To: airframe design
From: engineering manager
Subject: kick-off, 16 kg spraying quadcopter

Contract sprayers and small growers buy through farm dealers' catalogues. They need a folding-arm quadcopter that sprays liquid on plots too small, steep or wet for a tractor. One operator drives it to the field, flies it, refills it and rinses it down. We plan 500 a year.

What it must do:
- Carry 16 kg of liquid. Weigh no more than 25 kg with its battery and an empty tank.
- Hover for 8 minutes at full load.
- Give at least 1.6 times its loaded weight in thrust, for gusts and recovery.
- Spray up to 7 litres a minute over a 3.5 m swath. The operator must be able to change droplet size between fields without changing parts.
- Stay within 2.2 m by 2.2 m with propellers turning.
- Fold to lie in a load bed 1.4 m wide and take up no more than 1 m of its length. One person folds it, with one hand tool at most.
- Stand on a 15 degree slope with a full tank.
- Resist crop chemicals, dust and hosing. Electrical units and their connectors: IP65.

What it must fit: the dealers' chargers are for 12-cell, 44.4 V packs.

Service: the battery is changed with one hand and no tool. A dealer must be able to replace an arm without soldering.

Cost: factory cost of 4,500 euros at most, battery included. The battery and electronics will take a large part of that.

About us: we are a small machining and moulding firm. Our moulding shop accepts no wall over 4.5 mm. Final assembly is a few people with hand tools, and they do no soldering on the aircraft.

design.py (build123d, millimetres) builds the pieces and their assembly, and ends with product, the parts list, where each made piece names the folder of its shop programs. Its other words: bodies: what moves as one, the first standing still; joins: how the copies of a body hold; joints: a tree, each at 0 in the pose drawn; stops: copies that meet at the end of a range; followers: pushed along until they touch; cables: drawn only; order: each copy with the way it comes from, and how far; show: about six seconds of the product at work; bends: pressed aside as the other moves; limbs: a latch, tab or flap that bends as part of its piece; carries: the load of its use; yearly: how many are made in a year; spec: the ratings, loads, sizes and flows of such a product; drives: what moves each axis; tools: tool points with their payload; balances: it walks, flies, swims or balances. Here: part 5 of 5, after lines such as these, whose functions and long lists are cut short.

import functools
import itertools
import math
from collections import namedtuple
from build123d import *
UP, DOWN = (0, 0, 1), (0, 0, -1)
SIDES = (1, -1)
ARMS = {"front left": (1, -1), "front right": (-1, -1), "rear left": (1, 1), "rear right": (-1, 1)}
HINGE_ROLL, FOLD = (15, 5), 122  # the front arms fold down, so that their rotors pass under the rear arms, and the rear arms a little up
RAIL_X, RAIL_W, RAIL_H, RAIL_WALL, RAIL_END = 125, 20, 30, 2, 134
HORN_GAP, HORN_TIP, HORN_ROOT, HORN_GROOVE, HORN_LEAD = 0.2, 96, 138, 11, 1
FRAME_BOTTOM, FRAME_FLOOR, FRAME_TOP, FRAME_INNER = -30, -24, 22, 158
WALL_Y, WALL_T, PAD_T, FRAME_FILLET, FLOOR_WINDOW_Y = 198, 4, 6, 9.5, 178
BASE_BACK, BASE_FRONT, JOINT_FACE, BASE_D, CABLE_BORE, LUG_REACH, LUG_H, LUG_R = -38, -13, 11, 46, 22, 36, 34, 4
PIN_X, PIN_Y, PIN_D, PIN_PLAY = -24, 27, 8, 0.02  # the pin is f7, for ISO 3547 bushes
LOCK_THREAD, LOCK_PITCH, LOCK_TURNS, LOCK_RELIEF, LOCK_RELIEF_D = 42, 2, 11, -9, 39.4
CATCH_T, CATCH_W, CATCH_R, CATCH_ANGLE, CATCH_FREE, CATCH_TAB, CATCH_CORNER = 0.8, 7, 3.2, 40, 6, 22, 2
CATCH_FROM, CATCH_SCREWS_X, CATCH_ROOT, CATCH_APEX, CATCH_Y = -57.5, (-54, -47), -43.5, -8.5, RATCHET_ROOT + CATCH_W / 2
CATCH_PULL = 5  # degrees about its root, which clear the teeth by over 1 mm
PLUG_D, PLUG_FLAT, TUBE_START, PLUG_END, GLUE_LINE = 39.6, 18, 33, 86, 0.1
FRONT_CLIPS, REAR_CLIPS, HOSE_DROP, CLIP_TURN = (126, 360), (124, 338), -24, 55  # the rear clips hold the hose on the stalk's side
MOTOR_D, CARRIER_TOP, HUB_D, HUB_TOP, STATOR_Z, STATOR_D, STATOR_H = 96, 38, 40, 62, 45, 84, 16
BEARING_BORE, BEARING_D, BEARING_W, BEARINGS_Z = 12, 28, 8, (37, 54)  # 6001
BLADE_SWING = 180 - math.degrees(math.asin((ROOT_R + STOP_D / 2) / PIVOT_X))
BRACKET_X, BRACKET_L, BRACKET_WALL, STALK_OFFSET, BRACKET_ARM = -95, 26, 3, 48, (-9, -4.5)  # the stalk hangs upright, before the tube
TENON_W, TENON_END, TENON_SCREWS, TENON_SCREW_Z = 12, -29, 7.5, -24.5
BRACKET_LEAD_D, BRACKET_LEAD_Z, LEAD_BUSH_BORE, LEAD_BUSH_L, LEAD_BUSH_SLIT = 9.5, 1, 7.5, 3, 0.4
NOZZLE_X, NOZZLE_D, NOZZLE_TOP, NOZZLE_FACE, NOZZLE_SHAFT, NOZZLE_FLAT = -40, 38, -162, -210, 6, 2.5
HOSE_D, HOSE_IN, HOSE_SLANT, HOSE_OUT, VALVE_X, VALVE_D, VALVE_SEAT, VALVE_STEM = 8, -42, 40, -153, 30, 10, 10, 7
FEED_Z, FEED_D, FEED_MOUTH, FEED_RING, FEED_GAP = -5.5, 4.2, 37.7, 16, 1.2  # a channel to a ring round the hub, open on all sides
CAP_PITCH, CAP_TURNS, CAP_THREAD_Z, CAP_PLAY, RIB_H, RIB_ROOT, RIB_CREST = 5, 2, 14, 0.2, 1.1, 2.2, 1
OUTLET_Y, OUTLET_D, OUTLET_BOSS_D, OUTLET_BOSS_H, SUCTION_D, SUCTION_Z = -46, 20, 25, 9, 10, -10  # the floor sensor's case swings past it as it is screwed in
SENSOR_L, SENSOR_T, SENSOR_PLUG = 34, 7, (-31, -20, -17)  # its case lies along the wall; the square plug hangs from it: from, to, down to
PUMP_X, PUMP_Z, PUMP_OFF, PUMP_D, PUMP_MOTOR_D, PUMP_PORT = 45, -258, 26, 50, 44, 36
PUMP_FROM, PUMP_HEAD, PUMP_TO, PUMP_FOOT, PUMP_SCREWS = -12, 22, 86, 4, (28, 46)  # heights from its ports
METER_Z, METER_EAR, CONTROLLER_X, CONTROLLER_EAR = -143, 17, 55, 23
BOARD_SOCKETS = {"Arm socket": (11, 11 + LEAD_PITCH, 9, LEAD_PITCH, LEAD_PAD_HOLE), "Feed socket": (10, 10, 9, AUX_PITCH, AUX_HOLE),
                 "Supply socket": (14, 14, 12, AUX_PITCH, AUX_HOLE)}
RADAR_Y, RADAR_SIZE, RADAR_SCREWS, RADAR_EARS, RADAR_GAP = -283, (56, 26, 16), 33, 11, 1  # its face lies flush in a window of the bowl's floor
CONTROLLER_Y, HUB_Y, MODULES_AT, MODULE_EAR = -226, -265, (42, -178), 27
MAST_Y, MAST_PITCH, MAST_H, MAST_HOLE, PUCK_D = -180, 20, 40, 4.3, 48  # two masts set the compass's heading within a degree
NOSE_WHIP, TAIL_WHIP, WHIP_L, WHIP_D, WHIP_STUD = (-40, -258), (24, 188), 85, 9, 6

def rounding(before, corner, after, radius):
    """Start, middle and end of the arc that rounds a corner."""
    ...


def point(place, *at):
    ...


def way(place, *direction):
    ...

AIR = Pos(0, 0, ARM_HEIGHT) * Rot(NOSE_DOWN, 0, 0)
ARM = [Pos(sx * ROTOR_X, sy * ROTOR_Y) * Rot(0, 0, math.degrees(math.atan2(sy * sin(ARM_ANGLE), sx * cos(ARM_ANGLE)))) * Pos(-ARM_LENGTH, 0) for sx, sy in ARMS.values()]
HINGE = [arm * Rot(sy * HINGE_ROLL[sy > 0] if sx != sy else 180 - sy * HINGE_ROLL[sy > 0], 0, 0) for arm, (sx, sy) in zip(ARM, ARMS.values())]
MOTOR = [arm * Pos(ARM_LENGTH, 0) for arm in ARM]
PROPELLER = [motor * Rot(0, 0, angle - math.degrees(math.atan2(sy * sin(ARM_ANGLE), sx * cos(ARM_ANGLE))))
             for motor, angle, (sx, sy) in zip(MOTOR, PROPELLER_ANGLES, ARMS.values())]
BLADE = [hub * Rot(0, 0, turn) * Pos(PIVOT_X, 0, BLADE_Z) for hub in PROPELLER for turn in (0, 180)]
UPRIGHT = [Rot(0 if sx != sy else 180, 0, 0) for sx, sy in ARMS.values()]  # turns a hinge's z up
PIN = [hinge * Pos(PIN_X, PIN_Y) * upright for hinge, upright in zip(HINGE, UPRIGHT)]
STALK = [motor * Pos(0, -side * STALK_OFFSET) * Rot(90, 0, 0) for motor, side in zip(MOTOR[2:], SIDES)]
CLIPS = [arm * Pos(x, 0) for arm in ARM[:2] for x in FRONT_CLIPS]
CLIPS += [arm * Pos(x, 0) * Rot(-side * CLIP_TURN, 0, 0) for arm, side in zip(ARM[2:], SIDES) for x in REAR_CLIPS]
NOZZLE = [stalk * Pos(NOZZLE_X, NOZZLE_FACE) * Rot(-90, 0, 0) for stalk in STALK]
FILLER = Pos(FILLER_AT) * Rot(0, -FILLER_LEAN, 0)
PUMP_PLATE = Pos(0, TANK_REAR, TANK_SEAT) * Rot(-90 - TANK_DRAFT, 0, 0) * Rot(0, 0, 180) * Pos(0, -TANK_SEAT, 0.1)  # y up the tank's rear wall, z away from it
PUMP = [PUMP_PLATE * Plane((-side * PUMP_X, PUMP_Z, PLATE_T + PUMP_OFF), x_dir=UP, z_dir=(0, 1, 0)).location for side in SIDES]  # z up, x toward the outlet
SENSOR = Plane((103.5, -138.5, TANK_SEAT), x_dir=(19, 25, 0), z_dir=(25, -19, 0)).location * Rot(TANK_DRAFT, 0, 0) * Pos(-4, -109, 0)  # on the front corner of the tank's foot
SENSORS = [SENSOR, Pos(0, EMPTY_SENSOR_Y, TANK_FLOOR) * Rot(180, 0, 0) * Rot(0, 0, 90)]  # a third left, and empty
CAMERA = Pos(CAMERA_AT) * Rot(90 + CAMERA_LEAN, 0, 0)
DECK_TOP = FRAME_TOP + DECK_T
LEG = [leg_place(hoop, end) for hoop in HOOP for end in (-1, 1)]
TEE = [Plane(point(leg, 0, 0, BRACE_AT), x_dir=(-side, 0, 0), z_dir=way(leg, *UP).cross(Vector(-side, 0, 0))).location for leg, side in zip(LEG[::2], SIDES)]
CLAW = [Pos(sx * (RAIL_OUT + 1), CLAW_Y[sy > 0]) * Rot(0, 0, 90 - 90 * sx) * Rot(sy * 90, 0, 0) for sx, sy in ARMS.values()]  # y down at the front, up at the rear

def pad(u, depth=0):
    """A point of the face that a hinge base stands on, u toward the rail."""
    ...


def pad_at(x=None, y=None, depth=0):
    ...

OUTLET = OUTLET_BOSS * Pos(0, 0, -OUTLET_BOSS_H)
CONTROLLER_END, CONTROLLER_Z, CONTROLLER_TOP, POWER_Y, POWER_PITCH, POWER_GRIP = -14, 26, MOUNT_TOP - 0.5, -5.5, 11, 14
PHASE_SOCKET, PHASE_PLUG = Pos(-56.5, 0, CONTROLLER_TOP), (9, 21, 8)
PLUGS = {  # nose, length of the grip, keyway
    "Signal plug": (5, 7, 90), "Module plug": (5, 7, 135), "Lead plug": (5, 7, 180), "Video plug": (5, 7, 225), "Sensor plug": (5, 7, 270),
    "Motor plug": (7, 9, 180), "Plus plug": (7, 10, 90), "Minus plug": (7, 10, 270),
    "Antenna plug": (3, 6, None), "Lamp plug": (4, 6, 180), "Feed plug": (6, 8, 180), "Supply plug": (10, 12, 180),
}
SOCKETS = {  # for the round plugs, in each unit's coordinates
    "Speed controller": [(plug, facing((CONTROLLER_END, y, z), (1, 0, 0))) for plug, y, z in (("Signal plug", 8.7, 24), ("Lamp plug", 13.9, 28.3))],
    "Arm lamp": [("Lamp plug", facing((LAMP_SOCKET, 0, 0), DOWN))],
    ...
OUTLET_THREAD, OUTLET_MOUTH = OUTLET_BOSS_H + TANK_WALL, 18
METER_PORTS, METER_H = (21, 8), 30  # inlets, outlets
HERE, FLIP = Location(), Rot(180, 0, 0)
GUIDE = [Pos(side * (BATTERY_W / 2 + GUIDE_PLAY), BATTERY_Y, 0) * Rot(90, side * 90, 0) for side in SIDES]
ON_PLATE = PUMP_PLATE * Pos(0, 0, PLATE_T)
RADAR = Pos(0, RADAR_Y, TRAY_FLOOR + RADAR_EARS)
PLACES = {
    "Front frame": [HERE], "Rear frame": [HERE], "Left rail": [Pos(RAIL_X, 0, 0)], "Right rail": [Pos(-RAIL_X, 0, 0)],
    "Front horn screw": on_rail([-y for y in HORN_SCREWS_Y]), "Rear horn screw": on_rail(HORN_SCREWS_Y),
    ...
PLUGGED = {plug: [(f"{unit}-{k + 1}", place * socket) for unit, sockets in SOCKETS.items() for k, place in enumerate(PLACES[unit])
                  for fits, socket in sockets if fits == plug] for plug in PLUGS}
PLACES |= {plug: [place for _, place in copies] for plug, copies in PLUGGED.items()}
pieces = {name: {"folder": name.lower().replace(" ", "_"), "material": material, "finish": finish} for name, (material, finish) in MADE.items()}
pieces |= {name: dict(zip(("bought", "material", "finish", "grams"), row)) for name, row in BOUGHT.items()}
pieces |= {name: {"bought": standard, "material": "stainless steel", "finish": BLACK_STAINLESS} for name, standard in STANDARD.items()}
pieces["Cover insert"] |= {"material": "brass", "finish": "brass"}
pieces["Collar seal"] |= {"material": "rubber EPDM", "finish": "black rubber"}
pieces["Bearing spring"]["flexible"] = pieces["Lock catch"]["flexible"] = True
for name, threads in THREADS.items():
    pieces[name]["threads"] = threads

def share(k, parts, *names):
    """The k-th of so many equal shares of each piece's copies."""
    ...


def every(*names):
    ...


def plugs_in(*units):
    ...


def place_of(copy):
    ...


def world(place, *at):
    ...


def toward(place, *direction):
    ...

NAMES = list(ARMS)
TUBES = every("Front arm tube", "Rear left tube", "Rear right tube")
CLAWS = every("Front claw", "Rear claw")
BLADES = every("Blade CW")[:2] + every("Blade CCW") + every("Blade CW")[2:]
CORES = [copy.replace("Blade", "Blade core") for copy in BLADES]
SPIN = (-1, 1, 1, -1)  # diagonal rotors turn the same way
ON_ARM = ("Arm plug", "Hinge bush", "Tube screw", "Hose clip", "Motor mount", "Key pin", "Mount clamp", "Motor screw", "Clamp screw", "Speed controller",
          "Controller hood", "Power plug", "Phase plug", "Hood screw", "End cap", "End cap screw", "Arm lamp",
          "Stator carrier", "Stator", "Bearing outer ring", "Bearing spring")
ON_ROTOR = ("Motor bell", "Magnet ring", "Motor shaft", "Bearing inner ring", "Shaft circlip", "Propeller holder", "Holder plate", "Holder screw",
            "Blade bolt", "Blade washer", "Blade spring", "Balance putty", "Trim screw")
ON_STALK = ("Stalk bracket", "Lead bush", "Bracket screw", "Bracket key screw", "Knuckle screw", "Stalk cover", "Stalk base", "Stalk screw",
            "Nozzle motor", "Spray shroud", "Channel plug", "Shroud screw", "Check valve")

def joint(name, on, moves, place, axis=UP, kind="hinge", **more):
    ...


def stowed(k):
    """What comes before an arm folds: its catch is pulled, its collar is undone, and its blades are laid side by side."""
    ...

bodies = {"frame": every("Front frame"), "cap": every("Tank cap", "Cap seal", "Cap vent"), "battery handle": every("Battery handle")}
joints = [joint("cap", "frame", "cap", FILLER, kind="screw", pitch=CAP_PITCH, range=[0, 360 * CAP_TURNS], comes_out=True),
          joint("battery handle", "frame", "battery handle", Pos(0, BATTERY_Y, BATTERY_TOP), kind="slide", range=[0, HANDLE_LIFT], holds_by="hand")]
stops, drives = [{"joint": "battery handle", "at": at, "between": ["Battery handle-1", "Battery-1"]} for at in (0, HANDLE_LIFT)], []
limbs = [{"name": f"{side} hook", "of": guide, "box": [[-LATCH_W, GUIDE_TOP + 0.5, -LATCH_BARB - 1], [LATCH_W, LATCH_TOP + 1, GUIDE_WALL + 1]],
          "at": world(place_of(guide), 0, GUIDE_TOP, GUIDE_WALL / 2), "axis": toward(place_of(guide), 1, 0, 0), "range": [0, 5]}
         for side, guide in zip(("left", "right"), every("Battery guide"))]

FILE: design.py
followers = [{"joint": limb["name"], "between": [limb["name"], "Battery handle-1"], "toward": -1} for limb in limbs]
joins = [[copy, "Left rail-1" if place_of(copy).position.X > 0 else "Right rail-1", how] for name, how in (("Claw nut", "crimp"), ("Rail bush", "press"))
         for copy in every(name)]
joins += [[insert, "Nose tray-1", "press"] for insert in every("Cover insert")]
joins += [[frame, rail, "glue"] for frame in every("Front frame", "Rear frame") for rail in every("Left rail", "Right rail")]
joins += [[fitting, "Tank-1", "weld"] for fitting in every("Filler neck", "Outlet boss", "Sensor boss", "Tank insert")]
joins += [["Filler strainer-1", "Filler neck-1", "rests"], ["Cap seal-1", "Tank cap-1", "press"], ["Socket seal-1", "Tail cover-1", "glue"],
          ["Cap vent-1", "Tank cap-1", "snap"], *([contact, "Distribution board-1", "solder"] for contact in every("Socket contact", *BOARD_SOCKETS)),
          ["Board potting-1", "Board case-1", "glue"],
          ["Damping pad-1", "Deck-1", "glue"], ["Flight controller-1", "Damping pad-1", "glue"]]
joins += [[copy, unit, "press"] for plug in PLUGS for copy, (unit, _) in zip(every(plug), PLUGGED[plug])]
joins += [[grommet, "Front frame-1", "snap"] for grommet in every("Side grommet", "Middle grommet")] + [["Floor grommet-1", "Rear frame-1", "snap"]]

for k, name in enumerate(NAMES):
    n, arm, rotor = k + 1, f"{name} arm", f"{name} rotor"
    bodies |= {arm: [TUBES[k], *share(k, 4, *ON_ARM), *plugs_in(*share(k, 4, *ON_ARM)), *(share(k - 2, 2, *ON_STALK) if k > 1 else [])],
               f"{name} collar": share(k, 4, "Lock collar", "Collar seal"), rotor: share(k, 4, *ON_ROTOR)}
    first = {**stowed(k - 2), f"{NAMES[k - 2]} fold": FOLD} if k > 1 else {}
    joints += [joint(f"{name} fold", "frame", arm, HINGE[k] * Pos(PIN_X, PIN_Y), range=[0, FOLD], after=first | stowed(k),
                     holds_by=[f"Lock collar-{n}", f"Hinge base-{n}"]),  # when open; folded, it is the claw that holds
               joint(f"{name} lock", arm, f"{name} collar", HINGE[k], (1, 0, 0), "screw", pitch=LOCK_PITCH, range=[0, 360 * LOCK_TURNS],
                     after={f"{name} catch": CATCH_PULL}, holds_by=[f"Lock catch-{n}", f"Lock collar-{n}"]),
               joint(rotor, arm, rotor, MOTOR[k] * Pos(0, 0, STATOR_Z))]
    limbs.append({"name": f"{name} catch", "of": f"Lock catch-{n}", "box": [[CATCH_ROOT, 0, 2 * FRAME_BOTTOM], [JOINT_FACE + CATCH_TAB, 2 * CATCH_Y, 0]],
                  "at": world(ARM[k], CATCH_ROOT, CATCH_Y, FRAME_BOTTOM - CATCH_T / 2), "axis": toward(ARM[k], 0, 1, 0), "range": [0, CATCH_PULL]})
    # The lock's thread is on the hinge base; undone, the collar rides on the plug and folds away with the arm.
    stops += [{"joint": f"{name} fold", "at": at, "between": [f"Arm plug-{n}", f"Hinge base-{n}"]} for at in (0, FOLD)]
    stops += [{"joint": f"{name} lock", "at": at, "between": [f"Lock collar-{n}", stop]} for at, stop in ((0, f"Arm plug-{n}"), (360 * LOCK_TURNS, f"Tube screw-{2 * n}"))]
    drives.append({"joint": rotor, "by": [f"Stator-{n}", f"Magnet ring-{n}"], "rated": 4, "peak": 6.6, "speed": 4000 * 6})  # 50 A and 83 A
    for i in (2 * k, 2 * k + 1):
        blade_name = f"{name} blade {i % 2 + 1}"
        bodies[blade_name] = [BLADES[i], CORES[i], f"Blade bush-{i + 1}"]
        joints.append(joint(blade_name, rotor, blade_name, BLADE[i], range=[-round(BLADE_SWING, 1), round(BLADE_SWING, 1)],
                            holds_by=[f"Blade washer-{2 * i + 2}", BLADES[i]]))
        joins += [[f"Hinge bush-{i + 1}", f"Arm plug-{n}", "press"], [f"Hose clip-{i + 1}", TUBES[k], "clamp"], [f"Claw pad-{i + 1}", CLAWS[k], "glue"],
                  [f"Bearing inner ring-{i + 1}", f"Motor shaft-{n}", "press"], [f"Bearing outer ring-{i + 1}", f"Stator carrier-{n}", "glue"],
                  *([*pair, "overmould"] for pair in itertools.combinations(bodies[blade_name], 2))]
    joins += [[TUBES[k], f"Arm plug-{n}", "glue"], [f"Key pin-{n}", f"Motor mount-{n}", "press"],
              *([pin, f"Hinge base-{n}", "press"] for pin in share(k, 4, "Base dowel", "Diamond pin")),
              [f"Hinge pin-{n}", f"Hinge base-{n}", "press"], [f"Pin clip-{n}", f"Hinge pin-{n}", "snap"], [f"Mount clamp-{n}", TUBES[k], "clamp"],
              *([f"{plug}-{n}", f"Speed controller-{n}", "press"] for plug in ("Power plug", "Phase plug")),
              [f"Speed controller-{n}", f"Motor mount-{n}", "glue"], [f"Arm lamp-{n}", f"End cap-{n}", "glue"], [f"Stator-{n}", f"Stator carrier-{n}", "glue"],
              [f"Magnet ring-{n}", f"Motor bell-{n}", "glue"], [f"Balance putty-{n}", f"Motor bell-{n}", "glue"],
              [f"Motor shaft-{n}", f"Motor bell-{n}", "press"], [f"Shaft circlip-{n}", f"Motor shaft-{n}", "snap"]]
for k, side in enumerate(("left", "right")):
    n = k + 1
    bodies |= {f"{side} disc": share(k, 2, "Spray disc", "Nozzle shaft", "Disc screw"), f"{side} pump rotor": [f"Pump rotor-{n}"]}
    joints += [joint(f"{side} disc", f"rear {side} arm", f"{side} disc", NOZZLE[k]), joint(f"{side} pump", "frame", f"{side} pump rotor", PUMP[k] * Pos(0, 0, 40))]
    drives += [{"joint": f"{side} disc", "by": [f"Nozzle motor-{n}", f"Nozzle shaft-{n}"], "rated": 0.12, "peak": 0.2, "speed": 10000 * 6},
               {"joint": f"{side} pump", "by": [f"Pump-{n}", f"Pump rotor-{n}"], "rated": 0.11, "peak": 0.2, "speed": 3500 * 6}]
    joins += [[f"Stalk bracket-{n}", TUBES[k + 2], "clamp"], [f"Stalk cover-{n}", f"Nozzle motor-{n}", "clamp"],
              *([bush, f"Stalk bracket-{n}", "press"] for bush in share(k, 2, "Lead bush")),
              [f"Tee left-{n}", f"{side.title()} hoop-1", "clamp"], [f"Tee left-{n}", "Brace-1", "clamp"], ["Battery-1", f"Battery guide-{n}", "snap"]]

# ---------------------------------------------------------------- Cables and hoses


def run(body, place, *points):
    return [(body, point(AIR * place, *p)) for p in points]


def cable(d, colour, corners):
    """Straight runs through the corners, with bends of just over three diameters' radius. A point of a coil brings its own heading."""
    through = []
    for i, (body, at, *given) in enumerate(corners):
        before, after = corners[max(i - 1, 0)][1], corners[min(i + 1, len(corners) - 1)][1]
        if given or i in (0, len(corners) - 1) or (at - before).get_angle(after - at) < 8:
            marks = [(at, given[0] if given else after - before)]
        else:
            start, _, end = rounding(before, at, after, 3.1 * d)
            marks = [(start, at - before), (end, after - at)]
        through += [[body, [round(v, 2) for v in spot], [round(v, 4) for v in heading.normalized()]] for spot, heading in marks]
    return {"d": d, "finish": colour, "through": through}


def fixed(side, *points, end=1):
    return run("frame", HERE, *((side * x, end * y, z) for x, y, z in points))


def plugged(unit, number, straight=10, copy=0, body="frame"):
    """From the back of the plug in one of a unit's sockets, straight out."""
    plug, socket = SOCKETS[unit][number]
    return run(body, PLACES[unit][copy] * socket, (0, 0, PLUGS[plug][1]), (0, 0, PLUGS[plug][1] + straight))


COIL_FROM, COIL_R, COIL_PITCH, COIL_TURNS = 120, 12, 75, 3  # pays out 94 mm; the fold takes 70
LOOM_D, LOOM_Z = 12, -4  # the braided sleeve that gathers the leads through a hinge


def into_arm(k, y, z, phase):
    """Through the hinge's bore, in the sleeve, and on in a loose coil inside the tube."""
    bore, arm = HINGE[k] * UPRIGHT[k], f"{NAMES[k]} arm"
    turns = [AIR * bore * Pos(COIL_FROM + COIL_PITCH * i / 4, 0, 0) * Rot(phase + 90 * i, 0, 0) for i in range(4 * COIL_TURNS + 1)]
    coil = [(arm, point(turn, 0, COIL_R, 0), way(turn, COIL_PITCH, 0, 2 * math.pi * COIL_R)) for turn in turns]
    return run("frame", bore, (BASE_BACK - 18, y, z), (-20, y, z)) + run(arm, bore, (JOINT_FACE + 12, y, z), (PLUG_END + 4, y, z)) + coil


def to_controller(k, y, grip, z=CONTROLLER_Z):
    """Out of the tube's end, round in the end cap and back along the mount's channel to a plug."""
    return run(f"{NAMES[k]} arm", MOTOR[k], (-80, 0.7 * y, 0), (-20, y, -3), (45, y, -3), (45, y, z), (CONTROLLER_END + grip, y, z))


def along_rail(side, x, z, depths):
    """From the rear frame's tray, through both horns and the rail, into the front frame's."""
    turn = [(*pad(16, depths[1]), z), (*pad_at(x=x, depth=depths[0]), z), (x, HORN_TIP, z)]
    return fixed(side, *turn) + fixed(side, *turn[::-1], end=-1)


def small_lead_along_rail(side, z):
    return fixed(side, (98, 164, z)) + along_rail(side, RAIL_X - 2.8, z, (13.6, 17.2)) + fixed(side, (92, 164, z), end=-1)


def to_hub(number):
    """Up past the deck's nose."""
    plug = plugged("CAN hub", number, 13)
    return [("frame", plug[1][1] - way(AIR, *UP) * 25), *plug[::-1]]


POWER, LEAD, THIN, FINE, RED, JACKET, HOSE = 4.5, 3.2, 2.4, 1.8, "red plastic", "black rubber", "clear"  # 12 AWG silicone wire; multi-core and coaxial leads
# Supply rails
#   44.4 V, 125 A in loaded hover and 335 A at peak: battery, socket, distribution board, and a red and a black lead to each speed controller (81 A at peak).
#     At that peak the battery and the leads sag to 37.5 V, of which a motor needs 36.7 at 4000 rpm.
#   44.4 V, 2 A, fused at 5 A: distribution board to the power module, through the left rail.
#   44.4 V, 9 A, fused at 16 A: distribution board to the spray controller, through the rear frame's floor.
#     All these leads have a plug at each end.
#   12 V and 5 V, 3 A: power module to the flight controller, which passes 12 V on to the receiver and the CAN hub, and 5 V to its two sensor sockets.
# Drivers and inputs
#   Each rotor motor: three 12 AWG phase leads, plugged into its speed controller, which takes a signal lead from the flight controller.
#   Each arm's lamp, 5 V: a lead with two plugs from that speed controller.
#   Both pumps and both nozzle motors, and at 5 V the flow meter and the floor's level sensor: a lead each to the spray controller,
#     which hangs on the CAN hub through the right rail.
#   Satellite antenna and the side's level sensor, 5 V: a lead each to the flight controller.
#   Camera with lamps, and radar, 12 V: a lead each to the CAN hub. The camera's video lead goes to the receiver.
#   Both radio antennas: a coaxial lead each to the receiver, the rear one through the right rail.
#   There is no brake, encoder or stop button: the radio disarms the motors, and the battery's switch isolates everything.
# The clear ones are hoses, not cables: tank, pumps, flow meter and a check valve at each nozzle, all with push-in ends
cables = []
for k, (side, end) in enumerate(ARMS.values()):
    arm = f"{NAMES[k]} arm"
    for i, (colour, (y, z), phase) in enumerate(((RED, (-2.3, LOOM_Z + 2.4), 170), (JACKET, (-2.3, LOOM_Z - 2.4), 240))):
        if end > 0:
            start = plugged("Arm socket", i, 17 - i, k) + fixed(side, (69 + 12 * i, 160 + 3 * i, -9 - 10 * i))
        else:
            high = 10.5 - 4.8 * i
            start = plugged("Arm socket", i, 26 - 7 * i, k) + fixed(side, (97 + 9 * i, 176 + i, 4 - i)) + along_rail(side, RAIL_X + 2.8, high, (9, 13.6))
            start += fixed(side, (94, 168, high), (52 - 6 * i, 174 + 7 * i, 19.5), (52 - 6 * i, 174 + 7 * i, -21.5), end=-1)
        cables.append(cable(POWER, colour, start + into_arm(k, y, z, phase) + to_controller(k, POWER_Y + (i - 0.5) * POWER_PITCH, POWER_GRIP)))
    start = plugged("Flight controller", k, 11)
    port = -CONTROLLER_Y - SOCKETS["Flight controller"][k][1].position.Y
    start += fixed(side, (49 + 2 * end, port, 2 * end), end=-1)
    if end > 0:
        start += fixed(side, (46, -170, 3)) + small_lead_along_rail(side, 9)[::-1] + fixed(side, (82, 177, 35), (73, 164, 3))
    else:
        start += fixed(side, (46, -168, -2))
    signal, lamp = (socket.position for _, socket in SOCKETS["Speed controller"])
    cables.append(cable(LEAD, JACKET, start + into_arm(k, 2.3, LOOM_Z + 2, 10) + to_controller(k, signal.Y, PLUGS["Signal plug"][1], signal.Z)))
    cables.append(cable(LOOM_D, JACKET, into_arm(k, 0, LOOM_Z, 0)[:4]))
    plug = point(PHASE_SOCKET, PHASE_PLUG[0] / 2, 0, PHASE_PLUG[2] / 2)
    cables += [cable(POWER, JACKET, run(arm, MOTOR[k], (plug.X, y, plug.Z), (-43, y, plug.Z), (-30, y, STATOR_Z - 3))) for y in (-4.6, 0, 4.6)]
    to_lamp = plugged("Speed controller", 1, 41, k, arm) + plugged("Arm lamp", 0, 8, k, arm)[::-1]
    cables.append(cable(FINE, JACKET, to_lamp))
for k, side in enumerate(SIDES):
    arm = f"{NAMES[k + 2]} arm"
    lead = plugged("Spray controller", k, 80 - 6 * k) + fixed(side, (4, FLOOR_WINDOW_Y + 3, -70), (4, FLOOR_WINDOW_Y + 3, -20), (22, 178, -13), (61, 165, -15))
    lead += into_arm(k + 2, 2.3, LOOM_Z - 2, 305)
    lead += run(arm, STALK[k], *((x, BRACKET_LEAD_Z, -side * (STALK_OFFSET - 4)) for x in (BRACKET_X - 22, BRACKET_X)), (BRACKET_X, BRACKET_LEAD_Z, side),
                (BRACKET_X, TENON_END - 4, side), *((x, y, side * z) for x, y, z in ((-86, -54, 6.5), (-69, -91, 8), (-52, -131, 9), (-48, NOZZLE_TOP, 9))))
    cables.append(cable(LEAD, JACKET, lead))
    hose = run("frame", ON_PLATE, (-side * METER_PORTS[1], METER_Z, METER_H), (-side * METER_PORTS[1], METER_Z, 130))
    hose += fixed(side, (58, 206, -88), (104, 184, -48))
    # It hangs low where the claw takes the tube.
    hose += run(arm, ARM[k + 2], (45, 0, -40), (88, 0, -40)) + run(arm, CLIPS[2 * k + 4], (-12, 0, HOSE_DROP), (20, 0, HOSE_DROP))
    hose += run(arm, CLIPS[2 * k + 5], (-20, 0, HOSE_DROP), (15, 0, HOSE_DROP))
    hose += run(arm, STALK[k], (BRACKET_X - 5, HOSE_IN - 4, 2 * side), (-69, -91, 0), (-49, -131, 0), (-42, HOSE_OUT, 0), (NOZZLE_X + VALVE_X - 6, HOSE_OUT, 0))
    cables.append(cable(HOSE_D, HOSE, hose))
    suction = run("frame", OUTLET, (side * (OUTLET_MOUTH - 8), 0, SUCTION_Z), (side * PUMP_X, 0, SUCTION_Z)) + run("frame", PUMP[k], (10 - PUMP_PORT, 0, 0))
    cables.append(cable(SUCTION_D, HOSE, suction))
    loop = ((PUMP_X, PUMP_Z, PUMP_OFF + PUMP_PORT - 10), (PUMP_X, PUMP_Z, 90), (METER_PORTS[0], METER_Z, 90), (METER_PORTS[0], METER_Z, METER_H))
    cables.append(cable(HOSE_D, HOSE, run("frame", ON_PLATE, *((-side * x, y, z) for x, y, z in loop))))
    to_pump = run("frame", PUMP[k], (38, 0, PUMP_TO - 14), (PUMP_MOTOR_D / 2, 0, PUMP_TO - 14))
    cables.append(cable(LEAD, JACKET, plugged("Spray controller", 2 + k, 35) + to_pump))
meter_lead = run("frame", ON_PLATE, (26, METER_Z + 9, METER_H), (26, METER_Z + 9, METER_H + 12))
cables.append(cable(THIN, JACKET, meter_lead + plugged("Spray controller", 7, 15)[::-1]))
empty_lead = run("frame", SENSORS[1], (-SENSOR_L, 0, 6), (-138, 0, 6))
cables.append(cable(THIN, JACKET, empty_lead + plugged("Spray controller", 5, 50)[::-1]))
spray_supply = plugged("Supply socket", 0, 6) + fixed(-1, (2, FLOOR_WINDOW_Y - 3.5, -18), (2, FLOOR_WINDOW_Y - 3.5, -62))
cables.append(cable(POWER, JACKET, spray_supply + plugged("Spray controller", 4, 62)[::-1]))
nose_supply = plugged("Feed socket", 0, 13) + small_lead_along_rail(1, 4) + fixed(1, (84, 180, 8), (84, 180, 64), end=-1)
cables.append(cable(LEAD, JACKET, nose_supply + plugged("Power module", 0, 12)[::-1]))
spray_bus = plugged("Spray controller", 6, 62) + fixed(1, (3, FLOOR_WINDOW_Y - 2, -76), (3, FLOOR_WINDOW_Y - 2, -20), (-11, 183, -9), (-35, 183, 0))
spray_bus += small_lead_along_rail(-1, 4)
cables.append(cable(LEAD, JACKET, spray_bus + fixed(-1, (4, 172, 2), (4, 230, 2), end=-1) + to_hub(0)))
level_lead = run("frame", SENSOR, (-SENSOR_L, 0, 6), (-SENSOR_L - 12, 0, 6)) + fixed(1, (68, 155, -55), (40, 155, -2), (4, 180, -3), (4, 218, -3), (60, 236, -10), (60, 236, 63), end=-1)
cables.append(cable(THIN, JACKET, level_lead + plugged("Flight controller", 8, 10)[::-1]))
cables.append(cable(LEAD, JACKET, run("frame", RADAR, (0, 0, RADAR_SIZE[2] - RADAR_EARS), (0, 0, 20)) + to_hub(1)))
cables.append(cable(LEAD, JACKET, run("frame", CAMERA, (1.8, 0, 0), (1.8, 0, -24)) + to_hub(2)))
video_lead = run("frame", CAMERA, (-1.8, 0, 0), (-1.8, 0, -16)) + fixed(-1, (60, 278, -16), (60, 216, -10), (60, 216, 57), end=-1)
cables.append(cable(THIN, JACKET, video_lead + plugged("Receiver", 0, 11)[::-1]))
stud = FRAME_TOP + WHIP_STUD
nose_coax = fixed(1, (*NOSE_WHIP, stud), (*NOSE_WHIP, stud + 14), (-68, -228, 52))
cables.append(cable(FINE, JACKET, nose_coax + plugged("Receiver", 2, 7)[::-1]))
tail_coax = plugged("Receiver", 1, 7) + fixed(-1, (84, 168, 52), (100, 161, 15), end=-1) + along_rail(-1, RAIL_X - 0.6, 12, (12.3, 16))[::-1]
tail_coax += fixed(-1, (85, 170, 10), (57, 167, 6), (24, 163, 1)) + fixed(1, (*TAIL_WHIP, -17), (*TAIL_WHIP, FRAME_BOTTOM + WHIP_STUD))
cables.append(cable(FINE, JACKET, tail_coax))
for number, (x, y, height) in enumerate(((MODULES_AT[0] - 10, MODULES_AT[1], 18), (-MODULES_AT[0], MODULES_AT[1], 13), (0, HUB_Y + 6, 14)), 4):
    cables.append(cable(THIN, JACKET, fixed(1, (x, y, DECK_TOP + height), (x, y, 56)) + plugged("Flight controller", number, 11)[::-1]))
cables.append(cable(THIN, JACKET, fixed(1, (0, MAST_Y - PUCK_D / 2, DECK_TOP + MAST_H + 4)) + plugged("Flight controller", 7, MAST_H - 23)[::-1]))

# ---------------------------------------------------------------- Order of assembly


def put(copies, place=HERE, direction=UP, travel=60):
    return {"put": [copies] if isinstance(copies, str) else copies, "from": toward(place, *direction), "travel": travel}


def fit(copies, travel=50):
    """Screws, nuts and inserts come in along their own axes; parallel ones in one step."""
    steps = {}
    for copy in copies:
        steps.setdefault(tuple(round(v, 3) + 0 for v in toward(place_of(copy), *UP)), put([], place_of(copy), travel=travel))["put"].append(copy)
    return list(steps.values())


def group(name, first, *steps):
    return {"group": name, "steps": [{"put": [first] if isinstance(first, str) else first}, *steps]}


OUTWARD = (1, 0, 0)
order = [{"put": ["Front frame-1"]}, put(every("Left rail", "Right rail"), direction=(0, 1, 0)), put("Rear frame-1", direction=(0, 1, 0)),
         *fit(every("Front horn screw", "Rear horn screw", "Claw nut", "Rail bush")),
         *fit(every("Side grommet", "Middle grommet", "Floor grommet")),
         group("tray", "Nose tray-1", *fit(every("Cover insert")), put(every("Camera", "Head lamp"), CAMERA), *fit(every("Camera screw"), 15),
               put("Radar-1", travel=140), *fit(every("Radar screw"))),
         put("@tray", direction=DOWN), *fit(every("Tray screw"))]
for k, side in enumerate(("Left", "Right")):
    sockets = [put(f"Leg socket-{i + 1}", LEG[i], DOWN) for i in (2 * k, 2 * k + 1)]
    order += [group(f"{side} leg", f"{side} hoop-1", *sockets, *fit(share(k, 2, "Leg bolt", "Leg nut"))), put(f"@{side} leg", direction=DOWN),
              *fit(share(k, 2, "Socket screw"))]
order += [put(["Tee right-1", "Tee left-2"], TEE[0], DOWN), put("Brace-1", TEE[0]), put(["Tee left-1", "Tee right-2"], TEE[0]), *fit(every("Tee screw"))]
for k, name in enumerate(NAMES):
    n, hinge, motor = k + 1, HINGE[k], MOTOR[k]
    rings = [[f"Bearing outer ring-{i}", f"Bearing inner ring-{i}"] for i in (2 * n - 1, 2 * n)]
    past_pin = {"put": [f"Power plug-{n}"], "path": [[11 * v for v in toward(motor, *OUTWARD)], [40 * v for v in toward(motor, *UP)]]}
    order += [group(f"{name} base", f"Hinge base-{n}", *fit(share(k, 4, "Base dowel", "Diamond pin"))), put(f"@{name} base", hinge, OUTWARD), *fit(share(k, 4, "Base screw"), 20),
              group(f"{name} tube", f"Arm plug-{n}", *fit(share(k, 4, "Hinge bush")), put(TUBES[k], hinge, OUTWARD, 70)),
              put(f"@{name} tube", hinge, OUTWARD), *fit([f"Hinge pin-{n}"]), put(f"Pin clip-{n}", PIN[k], OUTWARD, 12),
              group(f"{name} collar", f"Lock collar-{n}", put(f"Collar seal-{n}", hinge, OUTWARD, 10)), put(f"@{name} collar", hinge, OUTWARD, 530),
              *fit(share(k, 4, "Tube screw"), 20), put(f"Lock catch-{n}", direction=DOWN, travel=20), *fit(share(k, 4, "Catch screw"), 20),
              put(f"Hose clip-{2 * n - 1}", hinge, OUTWARD, 400), put(f"Hose clip-{2 * n}", hinge, OUTWARD, 170),
              *([put(f"Stalk bracket-{k - 1}", hinge, OUTWARD, 140), *fit(share(k - 2, 2, "Bracket key screw", "Bracket screw"), 20)] if k > 1 else []),
              # The bell is balanced on its own shaft, with its magnets. Each bearing is pressed on by its inner ring, while its outer ring is free.
              group(f"{name} bell", f"Motor bell-{n}", put(f"Motor shaft-{n}", motor), put(f"Magnet ring-{n}", motor, DOWN), put(f"Balance putty-{n}", motor, DOWN),
                    put(rings[1], motor, DOWN)),
              group(f"{name} motor", f"Stator carrier-{n}", put(f"Stator-{n}", motor), put(f"Bearing spring-{n}", motor), put(f"@{name} bell", motor),
                    put(rings[0], motor, DOWN), put(f"Shaft circlip-{n}", motor, DOWN)),
              group(f"{name} mount", f"Motor mount-{n}", *fit([f"Key pin-{n}"])), put(f"@{name} mount", motor),
              put(f"Speed controller-{n}", motor), past_pin, *fit(plugs_in(f"Speed controller-{n}"), 60),
              put(f"Mount clamp-{n}", motor, DOWN), *fit(share(k, 4, "Clamp screw")),
              put(f"@{name} motor", motor), *fit(share(k, 4, "Motor screw"), 60), *fit([f"Phase plug-{n}"]),
              put(f"Controller hood-{n}", motor), *fit(share(k, 4, "Hood screw")), put(f"End cap-{n}", motor, OUTWARD), *fit(share(k, 4, "End cap screw")),
              group(f"{name} lamp", f"Arm lamp-{n}", *fit(plugs_in(f"Arm lamp-{n}"), 10)), put(f"@{name} lamp", motor, OUTWARD),
              group(f"{name} claw", CLAWS[k], *fit(share(k, 4, "Claw pad"), 10)), put(f"@{name} claw", CLAW[k], OUTWARD), *fit(share(k, 4, "Claw screw"))]
for k, nozzle in enumerate(NOZZLE):
    n = k + 1
    order += [group(f"nozzle {n}", [f"Nozzle motor-{n}", f"Nozzle shaft-{n}"], put(f"Spray shroud-{n}", nozzle, DOWN), *fit(share(k, 2, "Shroud screw")),
                    *fit([f"Channel plug-{n}"]), put(f"Check valve-{n}", nozzle),
                    put(f"Spray disc-{n}", nozzle, DOWN), *fit([f"Disc screw-{n}"])),
              group(f"stalk {n}", f"Stalk base-{n}", put(f"@nozzle {n}", STALK[k]), put(f"Stalk cover-{n}", STALK[k]), *fit(share(k, 2, "Stalk screw"))),
              # The nozzle's lead is drawn in, plug first, and gets its bushes before the stalk goes up on to the tenon.
              *fit(share(k, 2, "Lead bush"), 15), put(f"@stalk {n}", direction=DOWN, travel=30), *fit(share(k, 2, "Knuckle screw"), 20),
              put(f"Battery guide-{n}", GUIDE[k], DOWN), *fit(share(k, 2, "Guide screw"))]
# The board is soldered, tested and potted on the bench. The leads come ready-made: the plugs at their inner ends pass through hinges, horns and rails.
order += [*fit(every("Board post")), *fit(["Radio antenna-2"]),
          group("board", "Distribution board-1", put(every("Battery socket", "Socket contact")), *fit(every("Connector screw")), *fit(every(*BOARD_SOCKETS)),
                put("Board case-1", direction=DOWN), {"put": ["Board potting-1"], "in_place": "poured"}),
          put("@board"), *fit(every("Board screw")), *fit(every("Tail post")),
          *({"put": row, "path": [[12 * v for v in toward(HERE, *DOWN)], [60 * v for v in toward(HERE, 0, -1, 0)]]}  # in over the frame's floor, and up
            for row in (every("Minus plug"), every("Plus plug"), plugs_in(*every("Feed socket", "Supply socket")))),
          group("compass", "Satellite antenna-1", put(every("Antenna mast"), direction=DOWN)),
          group("deck", "Deck-1", put(every("Damping pad", "CAN hub", "Power module", "Receiver")), put("Flight controller-1"), *fit(every("Module screw")),
                put("@compass"), *fit(every("Mast screw")), *fit(["Radio antenna-1"])),
          put("@deck", travel=120), *fit(every("Deck screw")),
          group("tank", "Tank-1", *fit(every("Tank insert")), put("Filler neck-1", FILLER), put("Outlet boss-1", direction=DOWN), *fit(every("Sensor boss")),
                *fit(["Level sensor-2"]), put("Tank outlet-1", direction=DOWN), put("Pump plate-1", PUMP_PLATE), *fit(every("Plate washer")), *fit(every("Plate screw")),
                put(every("Flow meter", "Spray controller"), PUMP_PLATE), *(put(share(k, 2, "Pump", "Pump rotor"), PUMP_PLATE) for k in (0, 1)),
                *fit(every("Pump screw", "Meter screw"))),
          put("@tank", travel=420), *fit(["Level sensor-1"]), *fit(every("Rail sleeve")), *fit(every("Rail washer")), *fit(every("Tank screw")),
          *fit(plugs_in(*every("Spray controller", "Flight controller", "CAN hub", "Power module", "Receiver")), 20), put("Filler strainer-1", FILLER, travel=100),
          group("cap", "Tank cap-1", put("Cap seal-1", FILLER, DOWN), put("Cap vent-1", FILLER)),
          put("@cap", FILLER, travel=30) | {"lead": CAP_PITCH, "at": world(FILLER, 0, 0, 0)},
          put("Nose cover-1", travel=160), *fit(every("Cover screw"), 80), put("Tail cover-1", travel=120), *fit(every("Tail screw")), put("Socket seal-1")]
# Each propeller is built from a matched pair of blades, and is trimmed on the balancer before it goes on to its motor.
for k, hub in enumerate(PROPELLER):
    n, washers, pair = k + 1, share(k, 4, "Blade washer"), (2 * k, 2 * k + 1)
    order += [*(group(f"blade {i + 1}", f"Blade bush-{i + 1}", put(CORES[i], hub), put(BLADES[i], hub)) for i in pair),
              group(f"propeller {n}", f"Propeller holder-{n}", put(washers[::2], hub), *(put(f"@blade {i + 1}", hub) for i in pair), put(washers[1::2], hub),
                    put(share(k, 4, "Blade spring"), hub), put(f"Holder plate-{n}", hub), *fit(share(k, 4, "Blade bolt")), *fit([f"Trim screw-{n}"])),
              put(f"@propeller {n}", hub), *fit(share(k, 4, "Holder screw"))]
order.append(put(every("Battery", "Battery handle"), travel=230))



def catches(angle):
    return {f"{name} catch": angle for name in NAMES}


TURNS = 1800
spraying = {f"{name} rotor": spin * TURNS for name, spin in zip(NAMES, SPIN)}
spraying |= {"left disc": -2 * TURNS, "right disc": 2 * TURNS, "left pump": TURNS, "right pump": TURNS}
packing = {name: value + spraying.get(name, 0) for k in range(4) for name, value in stowed(k).items()}

# The liquid's way from the tank to each disc
flows = [{"of": "water", "bar": 2, "in": world(OUTLET, 0, 0, 2), "out": world(nozzle, FEED_RING / 2 + 2, 0, FEED_Z), "bore": 3.5} for nozzle in NOZZLE]
THRUST = 165  # newtons, one rotor's peak
loads = [{"on": f"Stator carrier-{k + 1}", "newtons": THRUST, "way": toward(MOTOR[k], *UP), "at": world(MOTOR[k], 0, 0, BEARINGS_Z[0] + BEARING_W)} for k in (0, 2)]

product = {
    "name": "Agricultural spraying quadcopter, 16 kg",
    "yearly": 500,
    "pieces": pieces,
    "bodies": bodies,
    "joins": joins,
    "joints": joints,
    "stops": stops,
    "limbs": limbs,
    "followers": followers,
    "bends": [[pad, tube] for k, tube in enumerate(TUBES) for pad in share(k, 4, "Claw pad")],
    "drives": drives,
    "tools": [{"on": "Tank-1", "at": world(HERE, 0, -35, -50), "payload_kg": 16}],
    "carries": [{"on": ["Tank-1"], "newtons": 160}],
    "balances": True,
    "cables": cables,
    "order": order,
    "show": [{"move": spraying, "seconds": 3.5, "steady": True}, {"move": catches(CATCH_PULL), "seconds": 0.2}, {"move": packing, "seconds": 1}, {"move": catches(0), "seconds": 0.2},
             {"move": {f"{name} fold": FOLD for name in NAMES[:2]}, "seconds": 1.2}, {"move": {f"{name} fold": FOLD for name in NAMES[2:]}, "seconds": 1.2}],
    "spec": {"grams": 22100, "volts": 44.4, "watts": 5500, "ip": 65, "flows": flows, "loads": loads},
}
